**Background**

A small maker of packing-line machinery supplies food and household-goods plants where cartons are still stacked by hand. It wants to offer a layer palletizer: a machine that gathers cartons into a whole layer and sets the layer on a pallet. The maker cuts, bends, welds and turns steel itself, but has no machine tool that takes a whole frame.

**Goals**

- Stack 10 cartons a minute, two shifts a day, 250 days a year.
- Handle filled cartons of 590 x 395 x 390 mm and up to 25 kg, six to a layer and five layers high. Chosen cartons must be turned by 90 degrees on the way.
- Carry layers of 150 kg and full pallets of 1,000 kg.
- Hold ten empty pallets of 22 kg each and supply them one at a time.
- Let a person clear carton jams while standing on the floor.
- 30 machines a year, each built for no more than EUR 60,000 in parts and labour.

**Constraints**

- Pallets are 1200 x 1200 x 150 mm with three runners.
- Cartons arrive 650 to 750 mm above the floor.
- The bay measures 11.5 x 8.5 m under a 4.5 m ceiling. Cartons enter at one short end, and empty pallets are kept at the other. Full pallets leave by a long side, where the truck aisle runs.
- The floor carries a machine of up to 6 t.
- Supply is 400 V three-phase, for 9 kW of connected load, and compressed air at 6 bar.
- The hall is dry, with carton dust.
- Each place where people work needs an emergency stop. A stop must end all driven motion, and no raised load may fall.
- The site provides the fence and light curtains.

**Design reasoning**

## What one layer asks

Ten cartons a minute is one layer of six every 36 s. Two shifts make that 10 x 60 x 16 x 250 / 6 = 400,000 layers a year. Two cartons end to end make a row, and three rows with 4 mm gaps make a layer 1193 long and 1184 wide, which suits the pallet. Five tiers and the pallet stand 2100 high.

## Lift the layer, not the cartons

With the pallet on rollers at 440, the load's top is at 2540. A high infeed would have to bring every carton above that. From 700, even a 20 degree belt needs a run of 1840 / tan 20 = 5.1 m. With 5.0 m of pallet feed and 2.1 m of roller bed in the same line, that makes 12.2 m, more than the bay's 11.5, and jams would lie out of reach.

So cartons stay low. A flat belt takes them at 706 and a 6 degree grip belt raises them to a roller bed at 850. The layer gathers on a table at 846, and a head lifts it whole.

## A floor that slides away

The head's floor is one stainless-topped apron. Level with the table, it takes the layer between the uprights, then runs out 1400 over the pallet. A gate drops behind the layer and the apron is drawn from under it.

Two half floors would each need about 640 beyond the pallet's edge. The nose would grow by some 0.4 m, and something else would have to carry the layer out.

The apron must be thin, because its thickness becomes the cartons' drop. It is 3 mm sheet on five 60 x 30 x 3 tubes, 33 in all. An inner tube takes about 375 N over 1294, so 375 x 1294 / 8 / 4500 mm³ = 13 MPa.

At a friction of 0.35, a 150 kg layer drags with 515 N. The 0.75 kW brake gearmotor gives 1450 N at the chains.

## Two uprights and 0.7 t of balance

A single column beside the pallet would be twisted by the head's weight. Two uprights with a rail each avoid that.

Carriage and head are estimated at 710 kg. Unbalanced, with a layer, they pull 860 x 9.81 = 8.4 kN, or 4.2 kW at 0.5 m/s. That means a 5.5 kW motor and 10.7 kW of motors in all, above the 9 kW supply. A steel counterweight of about 350 kg in each upright leaves only the layer's 1.5 kN out of balance. A 3 kW gearmotor then gives 20 x 30 x 0.94 / 0.101 m = 5.6 kN. Its 40 N m brake holds about 11.9 kN.

If all 860 kg acted at the layer's centre, 1.02 m from the chains, the rail blocks, 620 apart, would see 6.9 kN each. They are rated at 49.5 kN, which gives about 18,000 km. At up to 4.5 m a layer, that is ten years.

Each sprocket bears (430 + 355) x 9.81 = 7.7 kN and stands 60 outside its bearing. That bends the shaft with 462 N m. The 81 kg gearmotor hangs 285 outside the far bearing and adds 226 N m there, so by weight alone the 50 mm journal sees 688 N m / 12,270 mm³ = 56 MPa, reversing as it turns. The push of the gearmotor's torque arm comes on top. Whether keyways and bearing seats last under both isn't shown; their fatigue strength has to be worked out before release. The shaft's middle is a 90 x 10 tube in S355, butt welded to bevelled collars.

## Squaring without forcing the gate

An end plate and two side plates, all on air cylinders, square the layer against the gate. The gate's 63 mm cylinder pulls 1682 N on a 160 arm: 269 N m. The sliding layer asks for up to 515 N x 0.31 m = 160 N m. At 6 bar the end plate alone would add 1178 N x 0.237 m = 279 N m and push the gate open. A regulator holds it to 2 bar, which adds 93 N m.

## A blade that returns over the next row

The pusher sweeps each row onto the table. Its blade then lifts 400, to 1300, and returns 60 above the cartons that are already arriving. Table and side flange are 1220 long, so three rows wait clear of rollers and apron. The last stroke puts the layer on the apron.

A small air cylinder catches the corner of a carton that must turn, and the rollers swing it round. Rail and turner plate stand 4 mm above the driven rollers.

## Pallets round a corner

A straight pallet line would be simpler, but empties are kept at one end of the bay and loads leave by a long side. Two chains bring the empty pallet in. A chain transfer between the stacking rollers rises 50, from 15 below their tops to 35 above, takes the pallet over and sets it down. Only empties are lifted, so two 50 mm guided cylinders are enough: 2 x 1178 N = 2.4 kN for 0.2 kN of pallet and about 1 kN of transfer.

In the dispenser, four fingers hold the stack while the lowest pallet leaves. Each finger hangs on its own rail and takes 220 x 9.81 / 4 = 540 N. The 125 mm lift cylinder gives 7.4 kN for 2.2 kN of pallets and the fork's own weight.

## Four axes, one chain drive

Apron, pusher, transfer and pallet feed share one set of parts: 19-tooth 08B sprockets, turned 25 mm stubs welded into a tube, flanged bearings and a hollow-shaft gearmotor, of 0.75 or 0.37 kW, held by a rubber-bushed arm. This serves the cost target better than four special drives. Carton and pallet rollers are driven by 10B chain loops from roller to roller.

## Long frames without a long mill

At 30 a year nothing repays tooling. Frames are sawn S235 tube and laser-cut or flame-cut plate, welded and painted. Hoods are bent from sheet. Shaft ends are turned, and milling is kept to keyways, small chain clamps and plastic chain guides. The sheets of apron and table, on which whole layers slide, are stainless.

The hoist rails are 3080 long, and sending frames out for milling would cost too much. Instead each long rail is shimmed straight and bedded on about 5 mm of epoxy, which may end up 2 to 8 thick as the welding falls.

Motors, cylinders, rails, bearings, chains, rollers and the enclosure are bought.

## Wires, hoses and stops

Ten inverters and the controls stand in one cabinet. A looped conduit takes power, signals and air to the head, and a second serves the pusher trolley. Six stop buttons open two contactors, close the three brakes and dump the air. Load-holding valves keep blade, gate, fork and chain transfer up.

## Building and servicing

Frames are welded and painted, then rails are bedded. The uprights are bolted to the levelled base and the bench-built head is lowered between them. Top beam, shaft and chains follow, then chain transfer, roller conveyors for the pallets, dispenser, pallet feed, pusher frame, roller bed, pusher trolley, belts and cabinet. Jack screws level the head and tension the hoist chains. Two pins park the head for work under it. The counterweights' shoes are changed through windows in the uprights.

## Against the brief

- **Rate:** to be tested. The cycle is estimated at 28 s against 36 s. Holding the hoist for the pallet motors adds up to (1.7 + 3.9) m / 0.27 m/s = 21 s a pallet, or about 4 s a layer.
- **Carton pattern and height:** met. The raised nose clears the load by 2880 - 2540 = 340, and the open gate clears the layer on the apron by 17. Turning is to be tested with real cartons.
- **150 kg layer, ten pallets:** the drives above leave margin, the gate too little, so its cylinder must grow; to be proved with test loads.
- **1,000 kg pallet:** to be tested. The stacking rollers' gearmotor gives 98 N m / 0.038 m = 2.6 kN, a quarter of the pallet's weight.
- **Jams within reach:** met on belts, roller bed and table, at 706 to 853. To be tested in the head: over a high stack its cartons stand at about 2.2 m, out of reach. A clearing mode therefore draws the apron back and lowers the head until the apron is at 2860 - 2014 = 846, level with the table. It runs at creep speed, with gate and plates open, only while a button on the cabinet's door, outside the fence, is held. Whether it frees a wedged carton is to be tested.
- **Infeed height:** met, 706 within 650 to 750.
- **Bay and ceiling:** met, about 10.0 x 7.4 m in 11.5 x 8.5, and 3.96 m high under 4.5.
- **Mass:** estimated at 5 t against 6 t; to be weighed.
- **Carton dust:** to be tested. Rail blocks have wipers, the rollers' bearings are sealed and the cabinet's fan has a filter.
- **Power:** missed as connected load. The ratings add up to 8.2 kW of motors and 0.24 kW of controls, but motor losses come on top: at about 83% efficiency, 8.2 / 0.83 + 0.24 = 10.1 kW against 9. The controls therefore hold the hoist still while the four pallet motors (2.2 kW) run, which leaves at most 6.0 / 0.83 + 0.24 = 7.5 kW. That limits what runs at once, not what is connected: unless the buyer accepts that, the motors must shrink by about 1 kW in all.
- **Stops and held loads:** missed at the hoist, where one broken gear would let a loaded head run down, as told under the weak spots. Infeed, exit, magazine, near upright, pusher frame and cabinet each have a stop button. Stops, brakes and holding valves are to be proved on the first machine. The chain transfer has holding valves on both lift cylinders, because without them it could sink by up to 50 with an empty pallet once the air is dumped.
- **Cost:** not costed; parts and hours must be priced against EUR 60,000 before release. The shared drive, bedded rails and bought units serve it.

Weak spots:

- The gate has only 16 N m to spare, so cartons with friction above about 0.39 could push it open, and the cylinder's own friction may use that up. It needs an 80 mm cylinder, 2721 N x 0.16 m = 435 N m, which isn't in the model yet.
- Each layer drops at least 33 mm; filled cartons have to be tested for it.
- The hoist has no safety catch. It relies on either chain carrying the head alone, with a switch on each that stops the machine if a chain goes slack. A 16B chain breaks at 60 kN against 8.4 kN, but its pins, jack screw and the tilted carriage still need their sums. A break in the one gear that holds both chains would still let a loaded head run down. Before release, the hoist needs a second, spring-closed brake on a longer free end of the shaft, which also closes when shaft and motor fall out of step. With a loaded head on one chain, and only that chain's counterweight against it, the brake must hold (860 - 350) x 9.81 x 0.101 m = 505 N m, and more to stop a head that is already falling. Its full torque, its seat on the near upright and the shaft's end still have to be worked out, and the model doesn't have it.
- The open gaps between the pallet rollers rely on the site's fence; the buyer still has to confirm that it guards the exit too.

design.py (build123d, millimetres) builds the pieces and their assembly, and ends with product, the parts list, where each made piece names the folder of its shop programs. Its other words: bodies: what moves as one, the first standing still; joins: how the copies of a body hold; joints: a tree, each at 0 in the pose drawn; stops: copies that meet at the end of a range; loops: pins that close a linkage; couples: gears, screws, belts and cables; cables: drawn only; order: each copy with the way it comes from, and how far; show: about six seconds of the product at work; beside: lies by the product; in_place: wound, tied or threaded where it sits; carries: the load of its use; yearly: how many are made in a year; spec: the ratings, loads, sizes and flows of such a product; turn: leaves its place by turning; drives: what moves each axis; tools: tool points with their payload. Part 1 of 10:

FILE: design.py
"""Low-infeed portal layer palletizer for cartons, with its belts, row pusher, pallet dispenser and pallet conveyors."""

import math
from types import SimpleNamespace as Sizes

from build123d import *


RIGHT, LEFT, BACK, FRONT, UP, DOWN = (1, 0, 0), (-1, 0, 0), (0, 1, 0), (0, -1, 0), (0, 0, 1), (0, 0, -1)
SIDES = (-1, 1)  # near, far
STANDING, HANGING = (Align.CENTER, Align.CENTER, Align.MIN), (Align.CENTER, Align.CENTER, Align.MAX)


# ---------------------------------------------------------------- Placing and patterns
def at(x=0, y=0, z=0, up=UP, along=None):
    """A place whose own z points along up, and whose own x along along."""
    return Location(Plane((x, y, z), x_dir=along or (BACK if up[0] else RIGHT), z_dir=up))


def wall(y, thick, side=1, x=0, z=0):
    """The place of a plate that is drawn in x and z and fills y to y + thick, on the far (1) or near (-1) side."""
    return at(x, y + thick if side > 0 else -y, z, FRONT)


def walls(y, thick, x=0, z=0):
    return [wall(y, thick, side, x, z) for side in SIDES]


def on(places, spots=((0, 0),), z=0, flip=False):
    """Places at the spots of a hole pattern on each of the given places, z above it; flip turns them over."""
    places = places if isinstance(places, list) else [places]
    return [place * Pos(x, y, z) * Rot(180 * flip, 0, 0) for place in places for x, y in spots]


def facing(frame, y, spots=((0, 0),), out=1, along=RIGHT, sides=SIDES):
    """Places at spots (x, z) on the planes y to each side of frame. Their own z looks outward (1) or inward (-1)."""
    return [frame * at(x, side * y, z, (0, side * out, 0), along) for side in sides for x, z in spots]


def within(places, *inner):
    """Each of the inner places, in each of the given ones."""
    return [place * one for place in places for one in inner]


def radial(places, r, z):
    """The place of the set screw in each hub."""
    return within(places, at(-r, 0, z, LEFT))


def both(y):
    return (-y, y)


def grid(xs, ys):
    return [(x, y) for x in xs for y in ys]


def pair(apart, middle=0):
    return (middle - apart / 2, middle + apart / 2)


def square(apart, x=0, y=0):
    return grid(pair(apart, x), pair(apart, y))


def row(first, pitch, count):
    return [first + pitch * k for k in range(count)]


def around(centres, spots):
    return [(x + u, y + v) for x, y in centres for u, v in spots]


def rect(x0, x1, y0, y1):
    return [(x0, y0), (x1, y0), (x1, y1), (x0, y1)]


def centred(wide, high, x=0, y=0):
    return rect(*pair(wide, x), *pair(high, y))


def notch(x, edge, end, wide):
    """An open slot in an edge that runs toward +x."""
    return [(x - wide / 2, edge), (x - wide / 2, end), (x + wide / 2, end), (x + wide / 2, edge)]


def mirrored(half):
    return half + [(-x, y) for x, y in half[::-1]]


def ears(size, x=0, y=0, upright=False):
    """The two fixing holes of a unit of that size."""
    return [(x, y + d) if upright else (x + d, y) for d in pair(size[0] + 2 * EAR)]


def pitch_radius(chain, teeth):
    return chain.pitch / 2 / math.sin(math.pi / teeth)


# ---------------------------------------------------------------- Materials and finishes
STEEL, STAINLESS, S355, ACETAL, HDPE = "mild steel S235", "stainless steel 304", "structural steel S355", "acetal (POM)", "HDPE"
GREY, YELLOW, WHITE, RED, MAROON = "#b4b8bd paint", "#f5b02e paint", "#ececec paint", "#c0522e paint", "#7a3444 paint"

# ---------------------------------------------------------------- Standard parts
CLEAR = {4: 4.5, 5: 5.5, 6: 6.6, 8: 9, 10: 11, 12: 13.5, 16: 17.5, 20: 22}  # ISO 273 clearance holes
COARSE = {4: 0.7, 5: 0.8, 6: 1, 8: 1.25, 10: 1.5, 12: 1.75, 16: 2, 20: 2.5}
HEX_HEAD = {6: (10, 4), 8: (13, 5.3), 10: (16, 6.4), 12: (18, 7.5), 16: (24, 10), 20: (30, 12.5), 27: (41, 17)}  # across flats, height
CAP_HEAD = {4: (7, 3), 5: (8.5, 4), 6: (10, 5), 8: (13, 6), 10: (16, 8), 12: (18, 10), 16: (24, 14)}  # diameter, key
BUTTON_HEAD = {5: (9.5, 2.75, 3), 6: (10.5, 3.3, 4), 8: (14, 4.4, 5), 10: (17.5, 5.5, 6)}  # diameter, height, key
NYLOC = {6: (5.2, 7), 12: (10.8, 14.4), 16: (14.8, 19.6)}  # height of the hexagon, and in all
WASHER = {12: Sizes(bore=13, d=24, thick=2.5), 16: Sizes(bore=17, d=30, thick=3)}
FLANGE_BOLT = Sizes(d=8, long=16, flange=18, rim=1.2, cone=1.1, head=8.1)  # DIN 6921 M8
SUNK = Sizes(head=17.92, long=20, plate=8)  # ISO 10642 M8
FINE, SPIGOT_PLAY = {16: 1.5, 27: 2}, 0.3  # pitches of the piston rods' threads; how much a stub is smaller than its tube's bore
RUN, SLIP = 0.04, 0.01  # play a side in bought bearings, and in keyed hubs
SET_SCREW, COLLAR, FOOT_NECK, LEAD, CHAIN_PLAY = 6, 10, 24, 1, 0.8
EDGE_BREAK = 0.3  # on the cut edges that a hand meets; what isn't tumbled is dressed by hand before welding and painting
FOOT_PLATE, PAD = 20, 8  # tapped plates that give a thread its length
KEY_14, KEY_10, KEY_8 = Sizes(wide=14, high=9, long=80, sunk=5.5), Sizes(wide=10, high=8, long=70, sunk=5), Sizes(wide=8, high=7, long=25, sunk=4)  # DIN 6885 A
LONG_KEY_14, LONG_KEY_8 = Sizes(**vars(KEY_14) | {"long": 160}), Sizes(**vars(KEY_8) | {"long": 56})  # in the gearmotors; the hoist's bears 94 MPa under the full brake torque
CHAIN_16B = Sizes(pitch=25.4, roller=15.88, tooth=16.2, high=21, wide=36)  # ISO 606
CHAIN_10B = Sizes(pitch=15.875, roller=10.16, tooth=9.1, high=14.7, wide=19)
CHAIN_08B = Sizes(pitch=12.7, roller=8.51, tooth=7.2, high=11.8, wide=17)
RAIL_35 = Sizes(wide=34, high=29, seat=17, screw=8, top=55, gap=7.5, block_wide=70, block_long=112, holes=50, deep=12)
RAIL_25 = Sizes(wide=23, high=22, seat=13, screw=6, top=40, gap=5.5, block_wide=48, block_long=84, holes=35, deep=9)
RAIL_BED = 5  # 2 to 8 as the welding falls: each long rail is shimmed straight and to its carriage's width, within 0.05, and bedded on epoxy
UCP210 = Sizes(high=57.2, long=206, wide=60, bolts=159, hole=20, foot=21, body=38, ring=62.5, bore=50)
UCP207 = Sizes(high=47.6, long=167, wide=48, bolts=127, hole=17, foot=17, body=29, ring=46.8, bore=35)
UCFL205 = Sizes(long=130, wide=68, bolts=99, hole=16, foot=14, body=27, ring=33.7, bore=25)
GEAR_3KW = Sizes(box=240, thick=210, motor=198, long=480, bore=50, fix=grid(pair(80), pair(190)), screw=12)
GEAR_750W = Sizes(box=130, thick=150, motor=146, long=360, bore=25, fix=square(90), screw=8)
GEAR_370W = Sizes(box=120, thick=130, motor=126, long=260, bore=25, fix=square(90), screw=8)
TERMINAL_BOX, TERMINAL_RISE, SLEEVE_WALL = 90, 35, 7
ISO_50 = Sizes(bore=50, side=65, body=106, cap=33, holes=46.5, screw=8, collar=40, nose=27, rod=20, shoulder=37, thread=16)  # ISO 15552
ISO_63 = Sizes(bore=63, side=75, body=121, cap=37, holes=56.5, screw=8, collar=45, nose=27, rod=20, shoulder=37, thread=16)
ISO_125 = Sizes(bore=125, side=140, body=160, cap=52, holes=110, screw=12, collar=60, nose=46, rod=32, shoulder=65, thread=27)
CYLINDER_TAP, PORT_RISE = 16, 20
BUFFER = Sizes(d=50, high=30, stud=10, long=10)
GUIDED = Sizes(bore=50, wide=148, thick=64, body=44, cap=10, rod=20, guide=25, rods=110, front=16, fix=66, tool=56, port=14)
GUIDED_TOOL = at(GUIDED.front, 0, GUIDED.thick / 2, RIGHT)  # the face of its tool plate
TOOL_HOLES = grid(pair(GUIDED.tool), [0])
BUSH = Sizes(bore=25, d=40, long=112, flange=50, thick=8, fix=square(36), screw=5)  # LMK25L
BLADE_BUSH = Sizes(bore=40, d=60, long=151, flange=75, thick=13, fix=square(55), screw=8)  # LMK40L
PLUG = Sizes(head=3, deep=10, wall=2)
RAIL_STOP, STRIKER = Sizes(d=40, high=42, stud=12, long=7), Sizes(section=(40, 15), long=10, gap=4)  # a striker on the carriage meets each stop, clear of the rail block
ROLLER = Sizes(d=76, wall=3, axle=20, tap=25, end=9, neck=74, rows=(22, 47), teeth=13, drop=210, face=79, stub=62)  # drop, face: its gearmotor, below the axles and from the wall
EAR, EAR_THICK = 8, 4
PHOTOCELL, PROXIMITY, STOP_BOX, VALVES, JUNCTION = (50, 25, 50), (40, 26, 14), (68, 68, 53), (190, 100, 70), (120, 100, 130)
REGULATOR = (50, 40, 60)

# ---------------------------------------------------------------- Stock sections: wide, high, wall
RHS_150_200, RHS_60_200, RHS_100_200, RHS_100_150 = (150, 200, 8), (60, 200, 4), (100, 200, 5), (100, 150, 3)
SHS_100, SHS_80, SHS_50, SHS_40, RHS_50_100, RHS_60_30 = (100, 100, 4), (80, 80, 3), (50, 50, 3), (40, 40, 3), (50, 100, 3), (60, 30, 3)
RHS_100_200_6, SHS_50_5 = (100, 200, 6), (50, 50, 5)  # thick enough to be tapped
SHS_40_4 = (40, 40, 4)
SIDE_ANGLE = (75, 160, 6)
ORIGIN = at()

# ---------------------------------------------------------------- Adjusters
TAKE_UP = Sizes(section=(30, 20), back=18, reach=36, gap=12, lug=10, lug_long=40)  # a screw through a welded lug draws the block that an idler's or a drum's bolt runs through
TAKE_UP_LUG = at(TAKE_UP.reach + TAKE_UP.gap, -TAKE_UP.lug_long / 2, TAKE_UP.section[1] / 2, RIGHT)
TAKE_UP_SCREW = at(TAKE_UP.reach + TAKE_UP.gap + TAKE_UP.lug, 0, TAKE_UP.section[1] / 2, RIGHT)
JACK = Sizes(screw=12, long=65, gap=18, thick=20, root=22, nose=12, wide=50)  # a screw with a lock nut in a welded lug; its place is its tip
JACK_LUG, JACK_NUT, JACK_SCREW = at(z=JACK.gap), at(z=JACK.gap + JACK.thick), at(z=JACK.long)

# ---------------------------------------------------------------- The twin-chain drive that apron, pusher and both pallet chains share
# Distances count outward from the inner face of the web that carries it.
TWIN = Sizes(teeth=19, web=8, chain=-32, shoulder=-35.6, motor=58, slot=30, race=24, take_up=34)
STUB = Sizes(d=25, spigot=30, back=90, sunk=80, keys=(KEY_8, LONG_KEY_8), short=85, long=256, seats=(14, 168))
HUB_D, HUB_LONG = 45, 28
TORQUE_ARM = Sizes(thick=8, half=60, reach=110, eye=32, hole=42)  # each hollow-shaft gearmotor rides on its journal; only a rubber bush in this arm keeps it from turning
TORQUE_BUSH, BOSS = Sizes(bolt=16, d=40, long=36, flange=50, lip=12), Sizes(side=40, high=30)
TORQUE_PIN, BOSS_AT = [(TORQUE_ARM.reach, 0)], at(-BOSS.side / 2)
BEARING_FIX = grid(pair(UCFL205.bolts), [0])
TWIN_R = pitch_radius(CHAIN_08B, TWIN.teeth)
TRACK_TOP = TWIN_R - CHAIN_08B.high / 2
CHAIN_GUIDE = Sizes(section=(32, 42, 6), long=1900, screws=row(150, 400, 5), screw_z=25)
CLAMP_DEEP = RAIL_BED + RAIL_25.top + TWIN.chain + CHAIN_08B.wide / 2  # the chain runs 4.5 clear of the carriage's side
CLAMP_08B = Sizes(long=60, wide=40, high=28, groove=12, deep=CLAMP_DEEP, hole=6, holes=[(-18, -13), (18, 13), (-18, 13), (18, -13)],
                  pin=4.6, pins=[at(x, 0, -CLAMP_DEEP) for x in pair(CHAIN_08B.pitch)])  # two extended pins of the chain stand in it; the chain is drawn without them


def key_seats(stubs, size):
    """The places of the keys: one on the near stub, two on the far one."""
    seats = [at(size.d / 2 - key.sunk, 0, z, RIGHT, UP) for key, z in zip(size.keys, size.seats)]
    return within(stubs[:1], seats[0]) + within(stubs[1:], *seats)


def twin_tube(web):
    """Length of the tube between the two stubs."""
    return round(2 * (web + TWIN.shoulder - STUB.back + STUB.sunk))


def strikers(blocks, z):
    """Where a carriage's two strikers begin."""
    out = RAIL_25.block_long / 2 + STRIKER.gap
    return grid((blocks[0] - out - STRIKER.long, blocks[1] + out), [z])


def rail_stops(blocks, travel, z):
    (front, _), (rear, _) = strikers(blocks, z)
    return grid((front - travel - RAIL_STOP.d / 2, rear + STRIKER.long + RAIL_STOP.d / 2), [z])


def chain_guides(frame, web, x, z):
    """The places of the two guides that begin at x over an axis at z, and the spots of their screws."""
    low = z + TRACK_TOP - CHAIN_GUIDE.section[2]
    places = [frame * at(x + CHAIN_GUIDE.long, -web, low, BACK, LEFT), frame * at(x, web, low, FRONT, RIGHT)]
    return Sizes(at=places, screws=grid([x + along for along in CHAIN_GUIDE.screws], [low + CHAIN_GUIDE.screw_z]))


# ---------------------------------------------------------------- Portal: x = 0 is its face toward the pallet, y = 0 its middle
MAST = Sizes(wide=600, inner=930, middle=1030, outer=1130, sole=60, foot=80, head=3740, plate=15, slab=20, skin=3)
MAST_LONG, MAST_TOP = MAST.head - MAST.foot, MAST.head + MAST.slab
FRONT_POST_X, REAR_POST_X = RHS_150_200[0] / 2, MAST.wide - RHS_60_200[0] / 2
LADDER = Sizes(x=215, thick=5, pitch=410, rung=70, bays=4, switches=(415, 495), windows=((240, 315), (368, 540)))  # the open inner wall of each upright
LADDER_HIGH = LADDER.pitch * LADDER.bays
HOIST_RAIL = Sizes(z=460, long=3080, pad=(50, 12), screws=row(100, 240, 13))
HOIST_SEAT = MAST.inner - HOIST_RAIL.pad[1] - RAIL_BED
HOIST_TRAVEL = (-2235, 35)  # from buffer to buffer; the apron is level with the layer table at -2014, and its ribs would meet the pallet at -2237
HOIST_BLOCKS = grid([FRONT_POST_X], (2790, 3410))
CHEEK = Sizes(y=846, thick=12, x0=-170, x1=860, low=2720, shoulder=3300, top=3400, ear=3463)  # the carriage's side plates
ANVIL = Sizes(side=60, thick=20)  # on the cheeks, where they meet the buffers
BUFFER_Y, LUG_TOP = CHEEK.y + CHEEK.thick - ANVIL.side / 2, CHEEK.low - ANVIL.thick + HOIST_TRAVEL[0] - BUFFER.high
HATCH = Sizes(z=1420, long=240, wide=100, fix=grid(pair(210), [0]), beam_y=-550)
LIMIT_LOW, LIMIT_HIGH = MAST.head - 7 * LADDER.pitch, MAST.head - LADDER.pitch
LIMITS = grid(LADDER.switches, (LIMIT_LOW, LIMIT_HIGH))  # proximity switches that see the carriage's flags
# At each end one switch forces 100 mm/s, which takes 70 of the 90 before the other; that one closes the brake, which takes 6 of the 15 before the buffers
FLAG = Sizes(thick=20, gap=5, slow=90, last=15)
FLAG.low, FLAG.high = LIMIT_LOW - HOIST_TRAVEL[0] - FLAG.last, LIMIT_HIGH - HOIST_TRAVEL[1] + FLAG.last
FLAG.spots = list(zip(LADDER.switches, (FLAG.low, FLAG.low - FLAG.slow)))
PARKING = Sizes(pin=30, long=200, head=38, rim=8, sleeve=100, levels=(1900, CHEEK.low), holder=1000)  # for work under the head, a pin goes from its holder into a sleeve under each cheek
PARKING_X = MAST.wide + SHS_40_4[0] / 2
PIN_HOLDERS_AT = [at(PARKING_X, y, PARKING.holder) for y in both(MAST.middle + 30)]
PIN_SLEEVES_AT = [[holder * at(up=BACK, along=DOWN), *[at(PARKING_X, side * (MAST.inner + 8), z, UP, (0, side, 0)) for z in PARKING.levels]] for side, holder in zip(SIDES, PIN_HOLDERS_AT)]
BUFFER_PAD = 12
CAP_BOLTS = pair(100)
BEAM_LONG, BEAM_X, BEAM_Z = 2 * MAST.inner - 24, pair(MAST.wide - RHS_100_200[0], MAST.wide / 2), MAST_TOP - RHS_100_200[1] / 2
HOOD = Sizes(low=3730, top=3960, bevel=80, thick=2, long=MAST.outer + MAST.skin, screw_z=3742, screws=(300, 833))
HOIST = Sizes(x=278, z=MAST_TOP + MAST.slab + UCP210.high, idler_z=218, teeth=25, bearing_y=970, hub=90, hub_long=80, race=40, stand=30, plate=12, arm=240, arm_gap=5)
HOIST_AT, HOIST_R = at(HOIST.x, 0, HOIST.z), pitch_radius(CHAIN_16B, HOIST.teeth)
HOIST_SHOULDER, HOIST_MOTOR_Y = HOIST.bearing_y - UCP210.wide / 2 - 5, MAST.outer + MAST.skin + HOIST.arm_gap + HOIST.plate
# Head and weights bend the shaft as it turns: the tube is butt welded through its whole wall to each stub's bevelled collar, on the spigot as backing
HOIST_STUB = Sizes(d=50, fillet=10, collar=90, land=20, root_gap=6, spigot=70, sunk=100, keys=(KEY_14, LONG_KEY_14), short=175, long=440, seats=(127, 320))
HOIST_STUB.bevel = (HOIST_STUB.collar - HOIST_STUB.spigot) // 2
HOIST_STUB.back = HOIST_STUB.land + HOIST_STUB.bevel + HOIST_STUB.root_gap + HOIST_STUB.sunk
HOIST_TUBE = 2 * (HOIST_SHOULDER - HOIST_STUB.back + HOIST_STUB.sunk)
HOIST_BEARINGS_AT = [HOIST_AT * at(0, -HOIST.bearing_y, 0, FRONT), HOIST_AT * at(0, HOIST.bearing_y, 0, BACK, LEFT)]
HOIST_MOTOR_AT = at(HOIST.x, HOIST_MOTOR_Y, HOIST.z, BACK, DOWN)
HOIST_ARM_AT = at(HOIST.x, HOIST_MOTOR_Y - HOIST.plate, HOIST.z, BACK, LEFT)  # the gearmotor rides on its journal, and its plate is the torque arm
HOIST_BUSH_AT = HOIST_ARM_AT * at(HOIST.arm, 0, -TORQUE_BUSH.lip)
CLAMP_16B = Sizes(long=90, wide=80, high=30, groove=36.4, deep=CHAIN_16B.high + 1, hole=10, holes=grid(pair(50), pair(58)), pin=8.4)  # the chain hangs on its pins, clear of groove, arm and jack lug
CLAMP_16B.pins = [at(x, CLAMP_16B.wide / 2 + 8, -CLAMP_16B.deep / 2, BACK) for x in pair(CHAIN_16B.pitch)]  # two long pins of the chain lie in blind holes; the chain is drawn without them
KEEPER = Sizes(long=90, wide=26, thick=3, fix=grid(pair(76), [0]), deep=14, at=at(0, CLAMP_16B.wide / 2, -CLAMP_16B.high / 2, BACK))  # it shuts the pins in
ANCHOR = Sizes(block=(76, 80), thick=15, slot=CLEAR[10] + 26)  # the head hangs on a jack screw at each clamp, which levels it over a whole pitch
IDLER_JACKS = [at(HOIST.x, side * (MAST.middle + HOIST.stand + MAST.plate - JACK.root), HOIST.idler_z + HOIST.race / 2 + 2, UP, (0, -side, 0)) for side in SIDES]
CHAIN_SWITCH = Sizes(size=(60, 30, 30), aside=60, z=600, roller=20, wide=16)  # its roller rides on the taut chain; a slack or broken one stops the machine
CHAIN_SWITCHES_AT = [at(RHS_150_200[0], side * (MAST.middle - CHAIN_SWITCH.aside), CHAIN_SWITCH.z, RIGHT, (0, 0, -side)) for side in SIDES]
WEIGHT = Sizes(x=380, z=410, wide=300, high=980, slab=50, core=60, way=40, guide_x=350, guide_z=340, guide=(20, 12), lug=110)
SHOE = Sizes(wide=84, thick=12, heel=12, play=2, lap=8, slot=15, screws=grid(pair(52), [0]), deep=20)  # on the ends of the weight, set in slots and changed through the ladder's windows
SHOE_Y = (WEIGHT.core + WEIGHT.slab) / 2
SHOES_AT = [at(WEIGHT.guide_x - WEIGHT.x, side * SHOE_Y, z, (0, 0, end), (side * end, 0, 0)) for z, end in zip((0, WEIGHT.high), SIDES) for side in SIDES]
WEIGHT_AT = [at(WEIGHT.x, y, WEIGHT.z) for y in both(MAST.middle)]
WEIGHT_REST = Sizes(x=465, top=308)  # a post with a buffer, 25 under the weight's lowest place, keeps it off the idler
ANCHOR_THICK = 12
CONDUIT = Sizes(d=32, hole=38, stand=30, fixed=(-30, 1095, 1600), moving=(-120, CHEEK.y + CHEEK.thick + 30, 2900))
MAST_BOX_AT, EARTH = at(300, MAST.outer + MAST.skin, 700, BACK), Sizes(spot=(-65, 72), d=16, thick=3)
WEIGHT_CLAMP_AT = [at(HOIST.x + HOIST_R - CLAMP_16B.deep / 2, y, WEIGHT.z + WEIGHT.high + WEIGHT.lug - CLAMP_16B.long / 2, LEFT, UP) for y in both(MAST.middle)]
WEIGHT_PINNED_AT = [WEIGHT_CLAMP_AT[0], WEIGHT_CLAMP_AT[1] * Rot(0, 0, 180)]  # the pins go in through the ladders' windows

# ---------------------------------------------------------------- Base
BASE = Sizes(x=-1770, y=1150, z=160, top=260, flange=12, feet=(-1660, -300), ports=(-1390, -505), crosses=(-1470, -190), bearer=-1080, tail=400, tail_y=1080, tail_foot=930)
BASE_LONG, BASE_SPAN = -BASE.x - BASE.flange, 2 * BASE.y - RHS_100_200[0]
BASE_BOLTS = grid(pair(90, MAST.middle), (120, 220))
BASE_FEET = grid(BASE.feet, both(BASE.y))
BASE_RIB = Sizes(x=-1570, section=(30, 12), long=180)  # on the outer face of each rail, beside its first foot
SEAT = Sizes(y=600, outline=rect(-40, 90, -45, 45), bolts=grid([65], pair(50)))  # where the stacking conveyor is bolted on
SEATS_AT = [at(x, y, 0, UP, way) for x, way in zip(BASE.crosses, (LEFT, RIGHT)) for y in both(SEAT.y)]
PALLET = Sizes(x=-840, side=1200, high=150, block=150, deck=35, runner=25)  # the 1200 x 1200 x 150 three-runner pallet
POP_UP = Sizes(y=330, front=274, stroke=50)  # the transfer's two lift cylinders
POP_UP_AT = facing(ORIGIN, POP_UP.y + GUIDED.thick / 2, [(PALLET.x, POP_UP.front)], -1, UP)
# ---------------------------------------------------------------- Head: its plates are drawn with z counted from its underside
HEAD = Sizes(nose=-1712, tail=1170, low=2880, web=700, deep=300, nose_deep=420, step=(-850, -720), flange=5, cover=2, wall=8, crosses=(190, 780), motor_bay=-1440)
HEAD_AT = at(0, 0, HEAD.low)
HEAD_FLANGE = (HEAD.web + TWIN.web, CHEEK.y)
FLANGE_WIDE, FLANGE_Y = HEAD_FLANGE[1] - HEAD_FLANGE[0], sum(HEAD_FLANGE) / 2
COVER = Sizes(posts=(-1400, -700, -400), screws=(40, 260), bolt=155, grommet=(-1560, 110), lead=(-1370, 335))
HEM = Sizes(xs=(-850, -550, -280), section=(20, 8), long=160, screws=pair(120), z=HEAD.flange + 10)  # tapped strips for the row of screws along each cover's lower edge
HEM_SCREWS = around(grid(HEM.xs, [HEM.z]), grid(HEM.screws, [0]))
APRON = Sizes(x0=-130, x1=1150, top=2860, thick=3, travel=1400, blocks=(130, 850), clamp=490, axis=75, shaft=-1580, idler=1000, ribs=row(0, 275, 5), side=8)  # the floor that is drawn from under the layer
RAIL_SEAT = HEAD.web - RAIL_BED
APRON_Y = RAIL_SEAT - RAIL_25.top - APRON.side
APRON_RAIL = Sizes(x=-1310, long=2200, screws=row(20, 240, 10))
APRON_STOPS = rail_stops(APRON.blocks, APRON.travel, APRON.axis)
APRON_BLOCKS, APRON_DRIVE = grid(APRON.blocks, [APRON.axis]), at(APRON.shaft, 0, HEAD.low + APRON.axis)
APRON_CLAMP, APRON_IDLER = [(APRON.clamp, APRON.axis - TWIN_R)], [(APRON.idler, APRON.axis)]
APRON_RAIL_SCREWS = [(APRON_RAIL.x + x, APRON.axis) for x in APRON_RAIL.screws]
APRON_TAKE_UPS, APRON_GUIDES = facing(HEAD_AT, HEAD.web + TWIN.web, APRON_IDLER), chain_guides(HEAD_AT, HEAD.web, -1240, APRON.axis)
TAIL_CAP, TAIL_SLOT = Sizes(hole=84, sheet=3), centred(150, 20, 1020, -65)  # the cap covers the idler's nut
APRON_SWITCHES = grid((APRON.clamp - APRON.travel + 20, APRON.clamp - 20), [32])  # they see the chain clamp over the last 50 to each stop, and force creep speed
END = Sizes(z=190, rods=720, stroke=250, bar=(60, 20), bar_long=800, rod=430, wide=1120, high=120)  # the squaring plate in the nose
END_AT = at(HEAD.nose - HEAD.wall, 0, HEAD.low + END.z, RIGHT)
ROD_END = ISO_50.shoulder + 2 * ISO_50.thread
GUIDE_RODS = grid(pair(END.rods), [0])
PADDLE = Sizes(x=-865, y=692, shelf=170, long=1060, high=140, stroke=100)
PADDLE_AT = [at(PADDLE.x, -PADDLE.y, HEAD.low + PADDLE.shelf, UP, BACK), at(PADDLE.x, PADDLE.y, HEAD.low + PADDLE.shelf, UP, FRONT)]
GATE_PAD, CLEVIS = (50, 30), Sizes(boss=(50, 20), angle=(70, 70, 8), long=50, back=45, eye=40, screw=50)
GATE = Sizes(x=-210, z=HEAD.low + HEAD.deep + SHS_50[1] + GATE_PAD[1] + UCP207.high, end=900, flap=310, thick=6, offset=40, arms=row(-450, 450, 3), arm=10,
             throw=160, cylinder_y=-899, lever=20, hub=60, hub_long=80, eye=24, tail=32, reach=101, tube=50)  # it holds the layer back, and opens clear of the stack; flap and shaft
GATE_AT, GATE_STROKE = at(GATE.x, 0, GATE.z), 2 * GATE.throw
GATE_BEARINGS_AT = [GATE_AT * at(0, -FLANGE_Y, 0, FRONT), GATE_AT * at(0, FLANGE_Y, 0, BACK, LEFT)]
GATE_LEVER_Y = GATE.cylinder_y + (GATE.eye + 1) / 2
GATE_STUB = Sizes(d=35, spigot=40, back=90, sunk=80, keys=[KEY_10], long=140, seats=[100])  # the same at both ends
GATE_SHOULDER = FLANGE_Y - UCP207.body / 2 - 2
GATE_STUBS_AT, GATE_TUBE = facing(GATE_AT, GATE_SHOULDER, along=UP), 2 * (GATE_SHOULDER - GATE_STUB.back + GATE_STUB.sunk)
GATE_HUB_AT = GATE_AT * at(0, GATE.hub_long - GATE.end, 0, FRONT, UP)
GATE_PIN = (GATE.x + GATE.throw, GATE.cylinder_y, GATE.z - GATE.throw)
GATE_CYLINDER_AT = at(GATE_PIN[0] - GATE.reach - GATE_STROKE, *GATE_PIN[1:], RIGHT)
GATE_PIVOT = (GATE_PIN[0] - GATE.reach - 2 * GATE_STROKE - ISO_63.body - GATE.tail, *GATE_PIN[1:])
GATE_BRACKET = 10
CLEVIS_AT = at(GATE_PIVOT[0], -CHEEK.y - HEAD.cover - GATE_BRACKET, GATE_PIVOT[2], FRONT)
HANDLE = Sizes(x=-1300, long=220, high=60, fix=grid(pair(250), [0]))
HANDLE_AT = at(HANDLE.x, -FLANGE_Y, HEAD.low + HEAD.nose_deep)
HEAD_UNITS_X, HEAD_EYES, EYE_OUT = -520, (-1500, -1040), 50
REGULATOR_X = -355  # it feeds the end plate's valve with 2 bar, so that the plate can't force the gate
GAP_EYE = Sizes(spot=(1155, 200), lead=(1120, 200))  # it holds the hoist while a carton or the blade lies across the apron's edge
LOOM = Sizes(slot=-675, top=HEAD.low + 345, z=HEAD.low + 265, nose=-1680, first=290, pitch=12)  # the way of the head's cables and hoses
CARRIAGE_CLAMP_AT = [at(HOIST.x - HOIST_R + CLAMP_16B.deep / 2, side * MAST.middle, CHEEK.shoulder, RIGHT, (0, 0, side)) for side in SIDES]
ANCHOR_JACKS = [at(*(clamp.position + (JACK.root, 0, ANCHOR.block[0] / 2))) for clamp in CARRIAGE_CLAMP_AT]
# ---------------------------------------------------------------- Roller beds: each has its own frame, x along the bed, z = 0 at the axles, the chains toward -y
ROLLER_TOP, PALLET_PITCH, PALLET_SPAN = 440, 166.6, 1488  # the pitch suits a loop of 34 links
SIDE_RISE, SIDE_END, CROSS_DROP = 53, 70, 92  # top of the side above the axles; its end beyond the last axle; cross members below them
HANGER = Sizes(wide=340, thick=5, top=-50, long=250, guard=270, screws=(-150, -270), screw_y=22, slot=25)  # the gearmotor slides in slots, and a jack screw takes up its chain; behind the guard


def roller_bed(place, xs, driven, span):
    """Rollers at xs; the gearmotor lies at x = 0, under the roller numbered driven and the next. One flange covers the chains, the other turns outward so that a roller lifts out."""
    wall_y = -span / 2
    loops = [place * at(x, wall_y + ROLLER.rows[(k - driven) % 2], 0, FRONT) for k, x in enumerate(xs[:-1])]
    return Sizes(at=place, xs=xs, driven=driven, span=span, long=xs[-1] - xs[0] + 2 * SIDE_END, holes=[x - xs[0] + SIDE_END for x in xs],
                 rollers=[place * at(x, wall_y, 0, BACK) for x in xs], loops=loops[:driven] + loops[driven + 1:], drive_chain=loops[driven],
                 sides=[place * at(xs[-1] + SIDE_END, wall_y - SIDE_ANGLE[2], SIDE_RISE, DOWN, LEFT), place * at(xs[-1] + SIDE_END, -wall_y, SIDE_RISE, DOWN, LEFT)],
                 motor=place * at(0, wall_y + ROLLER.face, -ROLLER.drop, BACK), wheel=place * at(0, wall_y + ROLLER.rows[0], -ROLLER.drop, BACK),
                 hanger=place * at(0, wall_y, HANGER.top - HANGER.long, BACK, UP), guard=place * at(0, wall_y, SIDE_RISE - SIDE_ANGLE[1] - HANGER.guard, BACK, UP),
                 jack=[place * at(0, wall_y + ROLLER.face + JACK.root, GEAR_750W.box / 2 - ROLLER.drop, UP, BACK)],
                 guard_screws=[place * at(side * (HANGER.wide / 2 + 2), wall_y + HANGER.screw_y, z, (side, 0, 0)) for side, z in grid(SIDES, HANGER.screws)])


PALLET_AXLES = ROLLER_TOP - ROLLER.d / 2
STACK_BED = roller_bed(at(PALLET.x, 0, PALLET_AXLES), row(-3.5 * PALLET_PITCH, PALLET_PITCH, 8), 3, PALLET_SPAN)
EXIT_BED = roller_bed(at(-2540, 0, PALLET_AXLES), row(-5.5 * PALLET_PITCH, PALLET_PITCH, 12), 5, PALLET_SPAN)
LEG_FOOT = 60  # where the legs end, above their levelling feet
EXIT_CROSSES, LEG_Y = both(480), PALLET_SPAN / 2 - 42
EXIT_STOP = Sizes(x=EXIT_BED.xs[0] - 30, z=SIDE_RISE + SHS_80[1] / 2, y=-750, long=1560)
NIP_BAR = Sizes(section=(20, 12), long=1400)  # it closes the gap between the exit stop and the last roller to 3
EXIT_LEGS = grid([EXIT_BED.at.position.X + x for x in EXIT_CROSSES], both(LEG_Y))
CROSS_LOW = PALLET_AXLES - CROSS_DROP - SHS_80[1] / 2

# ---------------------------------------------------------------- Pallet chains: their frames have x toward the viewer
STRAND = Sizes(web=347, track=(45, 10))
WEAR_STRIP = Sizes(long=960, gap=4, floor=10, lip=3, groove=19, sleeve=10, rim=1, hole=11, screws=grid(pair(660), [10]))
TRANSFER = Sizes(z=185, idler=560, rise=195, tie=(80, 12))
TRANSFER_AT, TRANSFER_IDLERS = at(PALLET.x, 0, TRANSFER.z, UP, FRONT), grid(both(TRANSFER.idler), [TRANSFER.rise])
TRANSFER_SNUB = [(-45, 95)]  # on the slack side: it wraps the chain 131 degrees round the driver, and takes it up
TRANSFER_TAKE_UPS = facing(TRANSFER_AT, STRAND.web + TWIN.web, TRANSFER_SNUB)
FEED = Sizes(y=4880, z=TRANSFER.z + TRANSFER.rise + POP_UP.stroke, idler=3981, track=70, joint=2300, low=-70, top=28, crosses=(400, 2300, 3500), guide_y=630, guide_x=1760, guide_long=2200)
FEED_AT, FEED_IDLER = at(PALLET.x, FEED.y, FEED.z, UP, FRONT), [(FEED.idler, 0)]
FEED_TAKE_UPS = facing(FEED_AT, STRAND.web + TWIN.web, FEED_IDLER)
CHAIN_TOP = FEED.z + TWIN_R + CHAIN_08B.high / 2
FEED_LEGS = grid(pair(2 * FEED.guide_y - 60, PALLET.x), [FEED.y - x for x in FEED.crosses])
STRIP_PAIR = [at(0, side * STRAND.web, TRACK_TOP - WEAR_STRIP.floor, UP, (-side, 0, 0)) for side in SIDES]
UNDER_STRIP = at(0, STRAND.track[0] / 2, -STRAND.track[1])
TRANSFER_STRIPS_AT = within([TRANSFER_AT * at(z=TRANSFER.rise)], *STRIP_PAIR)
FEED_STRIPS = row(-1.5 * (WEAR_STRIP.long + WEAR_STRIP.gap), WEAR_STRIP.long + WEAR_STRIP.gap, 4)
FEED_TRACK_AT = FEED_AT * at(FEED.track + 2 * (WEAR_STRIP.long + WEAR_STRIP.gap))
FEED_STRIPS_AT = within(on(FEED_TRACK_AT, grid(FEED_STRIPS, [0])), *STRIP_PAIR)
FLARE = Sizes(long=360, out=80, lap=200, thick=10)  # it steers a pallet that was set down up to 60 aside in between the two guides
FEED_EYES_AT = [FEED_AT * at(x, 0, FEED.low + PAD, UP, BACK) for x in FEED.crosses[::2]]  # they see the pallet under the magazine, and the one that waits
EYE_MOUNT = Sizes(xs=(2.5 * PALLET_PITCH, 4.5 * PALLET_PITCH), thick=8, fix=grid([50], pair(60)), eye=(-85, 150))  # the stacking and exit conveyors'
EYE_MOUNTS_AT = [bed.at * at(-x, -PALLET_SPAN / 2 - SIDE_ANGLE[2], 0, FRONT) for bed, x in zip((STACK_BED, EXIT_BED), EYE_MOUNT.xs)]
# ---------------------------------------------------------------- Pallet dispenser: y counts from its own middle
MAGAZINE = Sizes(y=3900, x=100, inner=805, top=1620, hood=190, leg=1500, stroke=320, out=250, cylinder_x=-40, seat=15, lug=30, nut=13.5)
MAGAZINE_AT, MAGAZINE_POST_Y = at(0, MAGAZINE.y), MAGAZINE.inner + RHS_100_200[0] / 2
MAGAZINE_HOOD_Y = MAGAZINE.inner + RHS_100_200[0] + 2
MAGAZINE_FEET = grid((-MAGAZINE.leg + 60, MAGAZINE.x), pair(2 * MAGAZINE_POST_Y, MAGAZINE.y))
LIFT_RAIL = Sizes(z=800, long=730, screws=row(35, 60, 12))
FORK = Sizes(y=700, z=955, x0=-1600, x1=150, cheek=10, low=770, high=1480, blocks=grid([MAGAZINE.x], (1110, 1410)), hanger_x=-1270, beam=(150, 10), beam_y=805, beam_x=-1320, beam_long=1200)
FORK_SEAT = MAGAZINE.inner - RAIL_BED
FORK_SIDE = FORK_SEAT - RAIL_25.top - FORK.cheek
CORNER = Sizes(x=PALLET.x + PALLET.side / 2 + 12, y=PALLET.side / 2 + 16, packer=(60, 30), leg=190, thick=4, low=950, long=1250, flare=170, lean=15)  # the guides that the pallet stack is set against
FINGER = Sizes(y=730, stroke=100, bar=10, prong=80, apart=520, thick=12, tail=-80, block=-45)  # they hold the stack while the lowest pallet leaves
FINGER_RAIL = Sizes(x=-115, long=220, screws=row(20, 60, 4), pad=(50, 20))  # each finger hangs on a rail under the fork's arm, with 540 N and 61 N m; the cylinder only moves it
FINGER_RAIL.z = FORK.z - RHS_100_150[1] / 2 - FINGER_RAIL.pad[1] - FORK.low
FINGER_RAILS = [at(FINGER_RAIL.x, y, FINGER_RAIL.z, DOWN) for y in pair(FINGER.apart)]
FINGER_BLOCKS, FINGER_LOW = within(FINGER_RAILS, at(FINGER.block - FINGER_RAIL.x)), FINGER_RAIL.z - RAIL_25.top - FINGER.thick
FINGER_AT = [MAGAZINE_AT * at(PALLET.x, -FINGER.y, FORK.low, UP, BACK), MAGAZINE_AT * at(PALLET.x, FINGER.y, FORK.low, UP, FRONT)]
LIFT_SEAT = LEG_FOOT + SHS_100[1] + MAGAZINE.seat
LIFT_AT = MAGAZINE_AT * at(MAGAZINE.cylinder_x, 0, LIFT_SEAT + ISO_125.body + MAGAZINE.stroke)
LIFT_TRAVEL = (-MAGAZINE.out, MAGAZINE.stroke - MAGAZINE.out)
LIFT_LUG_Z = LIFT_AT.position.Z + MAGAZINE.out + ISO_125.shoulder + 2 * ISO_125.thread - MAGAZINE.lug
FORK_BACK = CORNER.x + CORNER.thick + RHS_100_150[0]
AIR_BOX = Sizes(x=MAGAZINE.x + RHS_100_200[1] / 2, y=-MAGAZINE.inner - RHS_100_200[0], wide=360, deep=250, low=190, high=1250, gauge=(390, -50), screws=(100, 1150), valves=900)
AIR_BOX_AT = MAGAZINE_AT * at(AIR_BOX.x + AIR_BOX.wide / 2, AIR_BOX.y, AIR_BOX.low, BACK, UP)
PALLET_VALVES_AT = AIR_BOX_AT * at(AIR_BOX.valves, 0, 3 + PAD)
CORNERS_AT = [MAGAZINE_AT * at(CORNER.x, -CORNER.y, CORNER.low, LEFT, UP), MAGAZINE_AT * at(CORNER.x, CORNER.y, CORNER.low, FRONT, UP)]
# ---------------------------------------------------------------- Pusher frame and layer table
GANTRY = Sizes(posts=(1450, 3440), y=758, z=1685, x0=1190, x1=3785, beam=(1375, 3490), shaft=3650, idler=1295, gusset=130, port=40)
GANTRY_AT, GANTRY_FEET = at(0, 0, GANTRY.z), grid(GANTRY.posts, both(GANTRY.y))
GANTRY_LOW = GANTRY.z - RHS_100_150[1] / 2
TIE = Sizes(flange=(100, 290), tapped=15, plain=12, bolts=grid(pair(56), pair(246)))  # a bolted beam from each upright's tail to the frame holds the gap between apron and table
TIES_AT = [at(MAST.wide + BASE.tail, y, BASE.z, RIGHT) for y in both(BASE.tail_y)]
TIE.x = MAST.wide + BASE.tail + TIE.tapped + TIE.plain
TIE.run = Vector(GANTRY.posts[0] - SHS_100[0] / 2 - TIE.x, BASE.tail_y - GANTRY.y)
TIE.mitre = math.degrees(math.atan2(TIE.run.Y, TIE.run.X))
TABLE = Sizes(x0=1160, x1=2300, top=846, thick=3, half=645, leg=2250, ribs=(1450, 1850, 2250), horns=row(-500, 500, 3), guide=625)  # with the row former's flange it is 1220 long: three rows, 1193, wait clear of apron and rollers
TABLE_BEAM_Z = TABLE.top - TABLE.thick - SHS_80[1] / 2
PUSHER = Sizes(x=3300, travel=1870, blocks=(3316, 3476), deck=1510, bridge=1755, thick=10, stroke=400, rod=820, rod_tap=32, blade=3000, blade_low=900, blade_high=190, blade_wide=1180, blade_thick=4, blade_lip=45, arms=500)
PUSHER_RAIL = Sizes(x=1406, long=2110, screws=row(35, 120, 18))
PUSHER_RAIL_SCREWS = [(PUSHER_RAIL.x + x, 0) for x in PUSHER_RAIL.screws]
PUSHER_STOPS = rail_stops(PUSHER.blocks, PUSHER.travel, 0)
PUSHER_BLOCKS, PUSHER_CLAMP, PUSHER_IDLER = grid(PUSHER.blocks, [0]), [(sum(PUSHER.blocks) / 2, -TWIN_R)], [(GANTRY.idler, 0)]
PUSHER_DRIVE = at(GANTRY.shaft, 0, GANTRY.z)
PUSHER_TAKE_UPS, PUSHER_GUIDES = facing(GANTRY_AT, HEAD.web + TWIN.web, PUSHER_IDLER, along=LEFT), chain_guides(GANTRY_AT, HEAD.web, 1470, 0)
PUSHER_SWITCHES = grid((PUSHER_CLAMP[0][0] - PUSHER.travel + 20, PUSHER_CLAMP[0][0] - 20), [-43])  # like the apron's
BLADE_CYLINDER_AT = at(PUSHER.x, 0, PUSHER.deck + PUSHER.thick, DOWN, BACK)
BRIDGE_AT = at(PUSHER.x, 0, PUSHER.bridge, DOWN, BACK)
# Two bushes to a rod, 235 apart: a jam at the drive's peak, nearly all on one rod, puts 6.9 of 8 kN on the lower one
BUSH_BED = Sizes(thick=2, seat=66)  # the rods, held parallel, line up the four bushes, which are then bedded in epoxy as they stand
BLADE_BUSHES_AT = on([BLADE_CYLINDER_AT, BRIDGE_AT], GUIDE_RODS, PUSHER.thick + BUSH_BED.thick + BLADE_BUSH.thick, flip=True)
YOKE_DROP = PUSHER.stroke + ROD_END - END.bar[1]
YOKE_LOW = PUSHER.deck + PUSHER.thick - PUSHER.stroke - ROD_END
GANTRY_VALVES_AT = GANTRY_AT * at(2900, GANTRY.y + RHS_100_150[0] / 2 + PAD, 0, BACK)
STOP_AT = at(GANTRY.posts[1] + SHS_100[0] / 2 + PAD, -GANTRY.y, 1400, RIGHT, UP)
TRAY = Sizes(x=1500, z=1660, long=1250, section=(70, 6), conduit=25, eye=(PUSHER.x + 130, 843, 1860))
AIR_UNIT, AIR_STAND, AIR_UNIT_AT = (140, 120, 60), 10, at(1880, -GANTRY.y - 30, 440, FRONT)
# ---------------------------------------------------------------- Row former and turner
ROW = Sizes(x=2855, top=850, pitch=142.8, span=950, motor_y=-1400, crosses=(-1980, -860, 400))
NIP = 4  # what stands over or behind a driven roller leaves no more than EN 619's 5
ROW_AXLES = ROW.top - ROLLER.d / 2
ROW_BED = roller_bed(at(ROW.x, ROW.motor_y, ROW_AXLES, UP, BACK), row(-4.5 * ROW.pitch, ROW.pitch, 19), 4, ROW.span)
ROW_LEFT, ROW_RIGHT = pair(ROW.span, ROW.x)
ROW_START, ROW_END = ROW.motor_y + ROW_BED.xs[0] - SIDE_END, ROW.motor_y + ROW_BED.xs[-1] + SIDE_END
ROW_LEGS, ROW_LEG_TOP = grid(pair(ROW.span - 84, ROW.x), ROW.crosses), ROW_AXLES - CROSS_DROP - SHS_80[1] / 2
ROW_STOP = Sizes(xs=pair(ROW.span + 2 * SIDE_ANGLE[2] + 34, ROW.x), z=760, face=(2400, 2950), top=1080)
ROW_STOP_BOLTS = grid(ROW_STOP.xs, pair(60, ROW_STOP.z))
ROW_RIM = ROW_AXLES + SIDE_RISE
ROW_TIES_AT = [at(x, -GANTRY.y, LEG_FOOT + 130) for x, y in ROW_LEGS if y == ROW.crosses[1]]  # two legs are bolted to the pusher frame's sill
ROW_FILLER = Sizes(section=(35, 10), long=860, z=TABLE.top - 10)  # between the last roller and the row stop
ROW_EYES_AT = [at(2750, ROW_END + 21, ROW_STOP.top), at(GANTRY.posts[1], SHS_100[0] / 2 + PAD - GANTRY.y, 1000, BACK, UP)]  # the row is at its stop; no carton lies across the blade's end
ARCH = Sizes(ys=(-2000, -1250), top=1650, low=TABLE.top + 1, eye=1000, rib=8)
ARCH_X = ROW_LEFT - 45
ARCH_EYES_AT = [at(ARCH_X, y + SHS_50[0] / 2, ARCH.eye, BACK, DOWN) for y in ARCH.ys]  # beside the posts, out of a turning carton's way
TURNER = Sizes(stroke=100, shelf=8, pad=10, pads=grid([-58], both(105)), fix=grid(pair(40), [0]))  # it catches a carton's corner, and the rollers swing it round
TURNER_AT = at(ROW_RIGHT - 90, -1900, ROW_RIM + TURNER.pad + TURNER.shelf, UP, LEFT)
STEER = Sizes(points=[(-1700, ROW_RIGHT - 110), (-950, 2985), (-620, 2985)], high=60, thick=4)  # brings the cartons in front of the blade

# ---------------------------------------------------------------- Belts: each frame has x from the head drum toward the tail, the chain toward -y
BELT = Sizes(x=2960, centres=1330, span=560, side=5, top=34, wide=450, thick=3, drum=100, crown=1, slope=6, motor=(538, -215), legs=(150, 1180), guard=320, rail_z=132, rail_in=16, bearers=row(280, 430, 3),
             brackets=(280, 1050), swing=520)  # over the incline's last 520 its chain side has no rail, so that a carton's tail can swing round the turner
BELT_R = BELT.drum / 2
# The chain runs shut in between the side plate, the motor's plate, two rims and a cap that stays under the belt's top
CASE = Sizes(thick=4, upper=[(40, 35), (502, -115), (636, -115), (636, -316)], lower=[(10, -57), (493, -314), (634, -314)], cap=2, nose=[(-26, 46), (-52, 2)], lap=40, screw=55)
BELT_Y = (ROLLER.neck - ROLLER.end) / 2
INCLINE_AT = at(BELT.x, ROW_START - 65, ROW.top - BELT_R, UP, FRONT) * Rot(0, BELT.slope, 0)
LOW_BELT_AT = at(BELT.x, -3630, 703 - BELT_R, UP, FRONT)
BELT_GUARD_SCREWS = grid(pair(BELT.guard - 50, BELT.motor[0]), [BELT.motor[1]])
BELT_LEG_X = pair(BELT.span + 2 * BELT.side + SHS_50[0], BELT.x)
CASE_AT = at(0, ROLLER.neck - BELT.span / 2, 0, UP, FRONT)
BELT_JACK = at(BELT.motor[0] - GEAR_370W.box / 2, ROLLER.face + JACK.root - BELT.span / 2, BELT.motor[1], LEFT, BACK)
BELT_TAKE_UPS = facing(ORIGIN, BELT.span / 2 + BELT.side, [(BELT.centres, 0)])


def on_rim(side, along, out):
    """A point over the lower (-1) or upper (1) rim of the chain case, so far from its start, and the way that looks outward there."""
    start, onward = (Vector(*point) for point in (CASE.upper if side > 0 else CASE.lower)[:2])
    way = (onward - start).normalized()
    normal = Vector(-way.Y, way.X) * side
    return tuple(start + way * along + normal * (CASE.thick / 2 + out))[:2], (0, normal.X, normal.Y)


def cap_hole(d, side, out):
    point, way = on_rim(side, CASE.lap / 2, out)
    return d, way, [(ROLLER.neck - CASE.screw, *point)]


CAP_SCREWS = [CASE_AT * at(*spots[0], way) for _, way, spots in (cap_hole(5, side, CASE.cap) for side in SIDES)]


def belt_legs(place):
    """The tops of a belt's two pairs of legs."""
    return [(place * Pos(x, 0, -63)).position for x in BELT.legs]


def belt_feet(place):
    return grid(BELT_LEG_X, [top.Y for top in belt_legs(place)])


# ---------------------------------------------------------------- Stop buttons where people work: on posts where pallets are taken off and cartons put on, on pads at the near upright and the magazine
STOP_POST = Sizes(long=600, station=at(535, 0, SHS_50[1] / 2))
STOP_POSTS_AT = [EXIT_BED.at * at(EXIT_STOP.x, -710, EXIT_STOP.z + SHS_80[1] / 2, LEFT, UP), LOW_BELT_AT * at(900, BELT.span / 2 + BELT.side + SHS_50[1] / 2, -100, BACK, UP)]
STOP_PADS_AT = [at(MAST.wide + PAD, -990, 1400, RIGHT, UP), MAGAZINE_AT * at(MAGAZINE.x, MAGAZINE.inner + RHS_100_200[0] + PAD, 1200, BACK, UP)]
FIELD_STOPS_AT = EXIT_STOP_AT, BELT_STOP_AT, MAST_STOP_AT, MAGAZINE_STOP_AT = within(STOP_POSTS_AT, STOP_POST.station) + STOP_PADS_AT

# ---------------------------------------------------------------- Control cabinet; its door and its inside
CABINET = Sizes(x=1500, y=1440, wide=800, deep=480, plinth=100, top=2080, wall=1.5, boss=35, plate=5, door=20, toes=220, heels=150, studs=grid(pair(660), (230, 1900)))
PANEL_HOLE = 11  # the enclosure's bosses stray by up to 2 over their diagonal; the bolts' flanges cover the wide holes
CABINET_AT = at(CABINET.x, CABINET.y, 0, RIGHT)
PANEL_AT, DOOR_AT = CABINET_AT * at(0, 0, CABINET.boss + CABINET.plate), CABINET_AT * at(0, 0, CABINET.deep + CABINET.door)
DOOR = Sizes(swing=120, knuckle=30, pin=8, earth=(250, 300, -15))
HINGES_AT = [at((CABINET.wide + CABINET.door) / 2, z, CABINET.deep + CABINET.door / 2, FRONT) for z in (400, 1780)]
FIELD_TERMINALS = row(-286, 26, 23)
STRIP = Sizes(size=(620, 60, 50), z=340, wire=25)
STRIP.at = grid(FIELD_TERMINALS, [STRIP.z])  # its groups of terminals
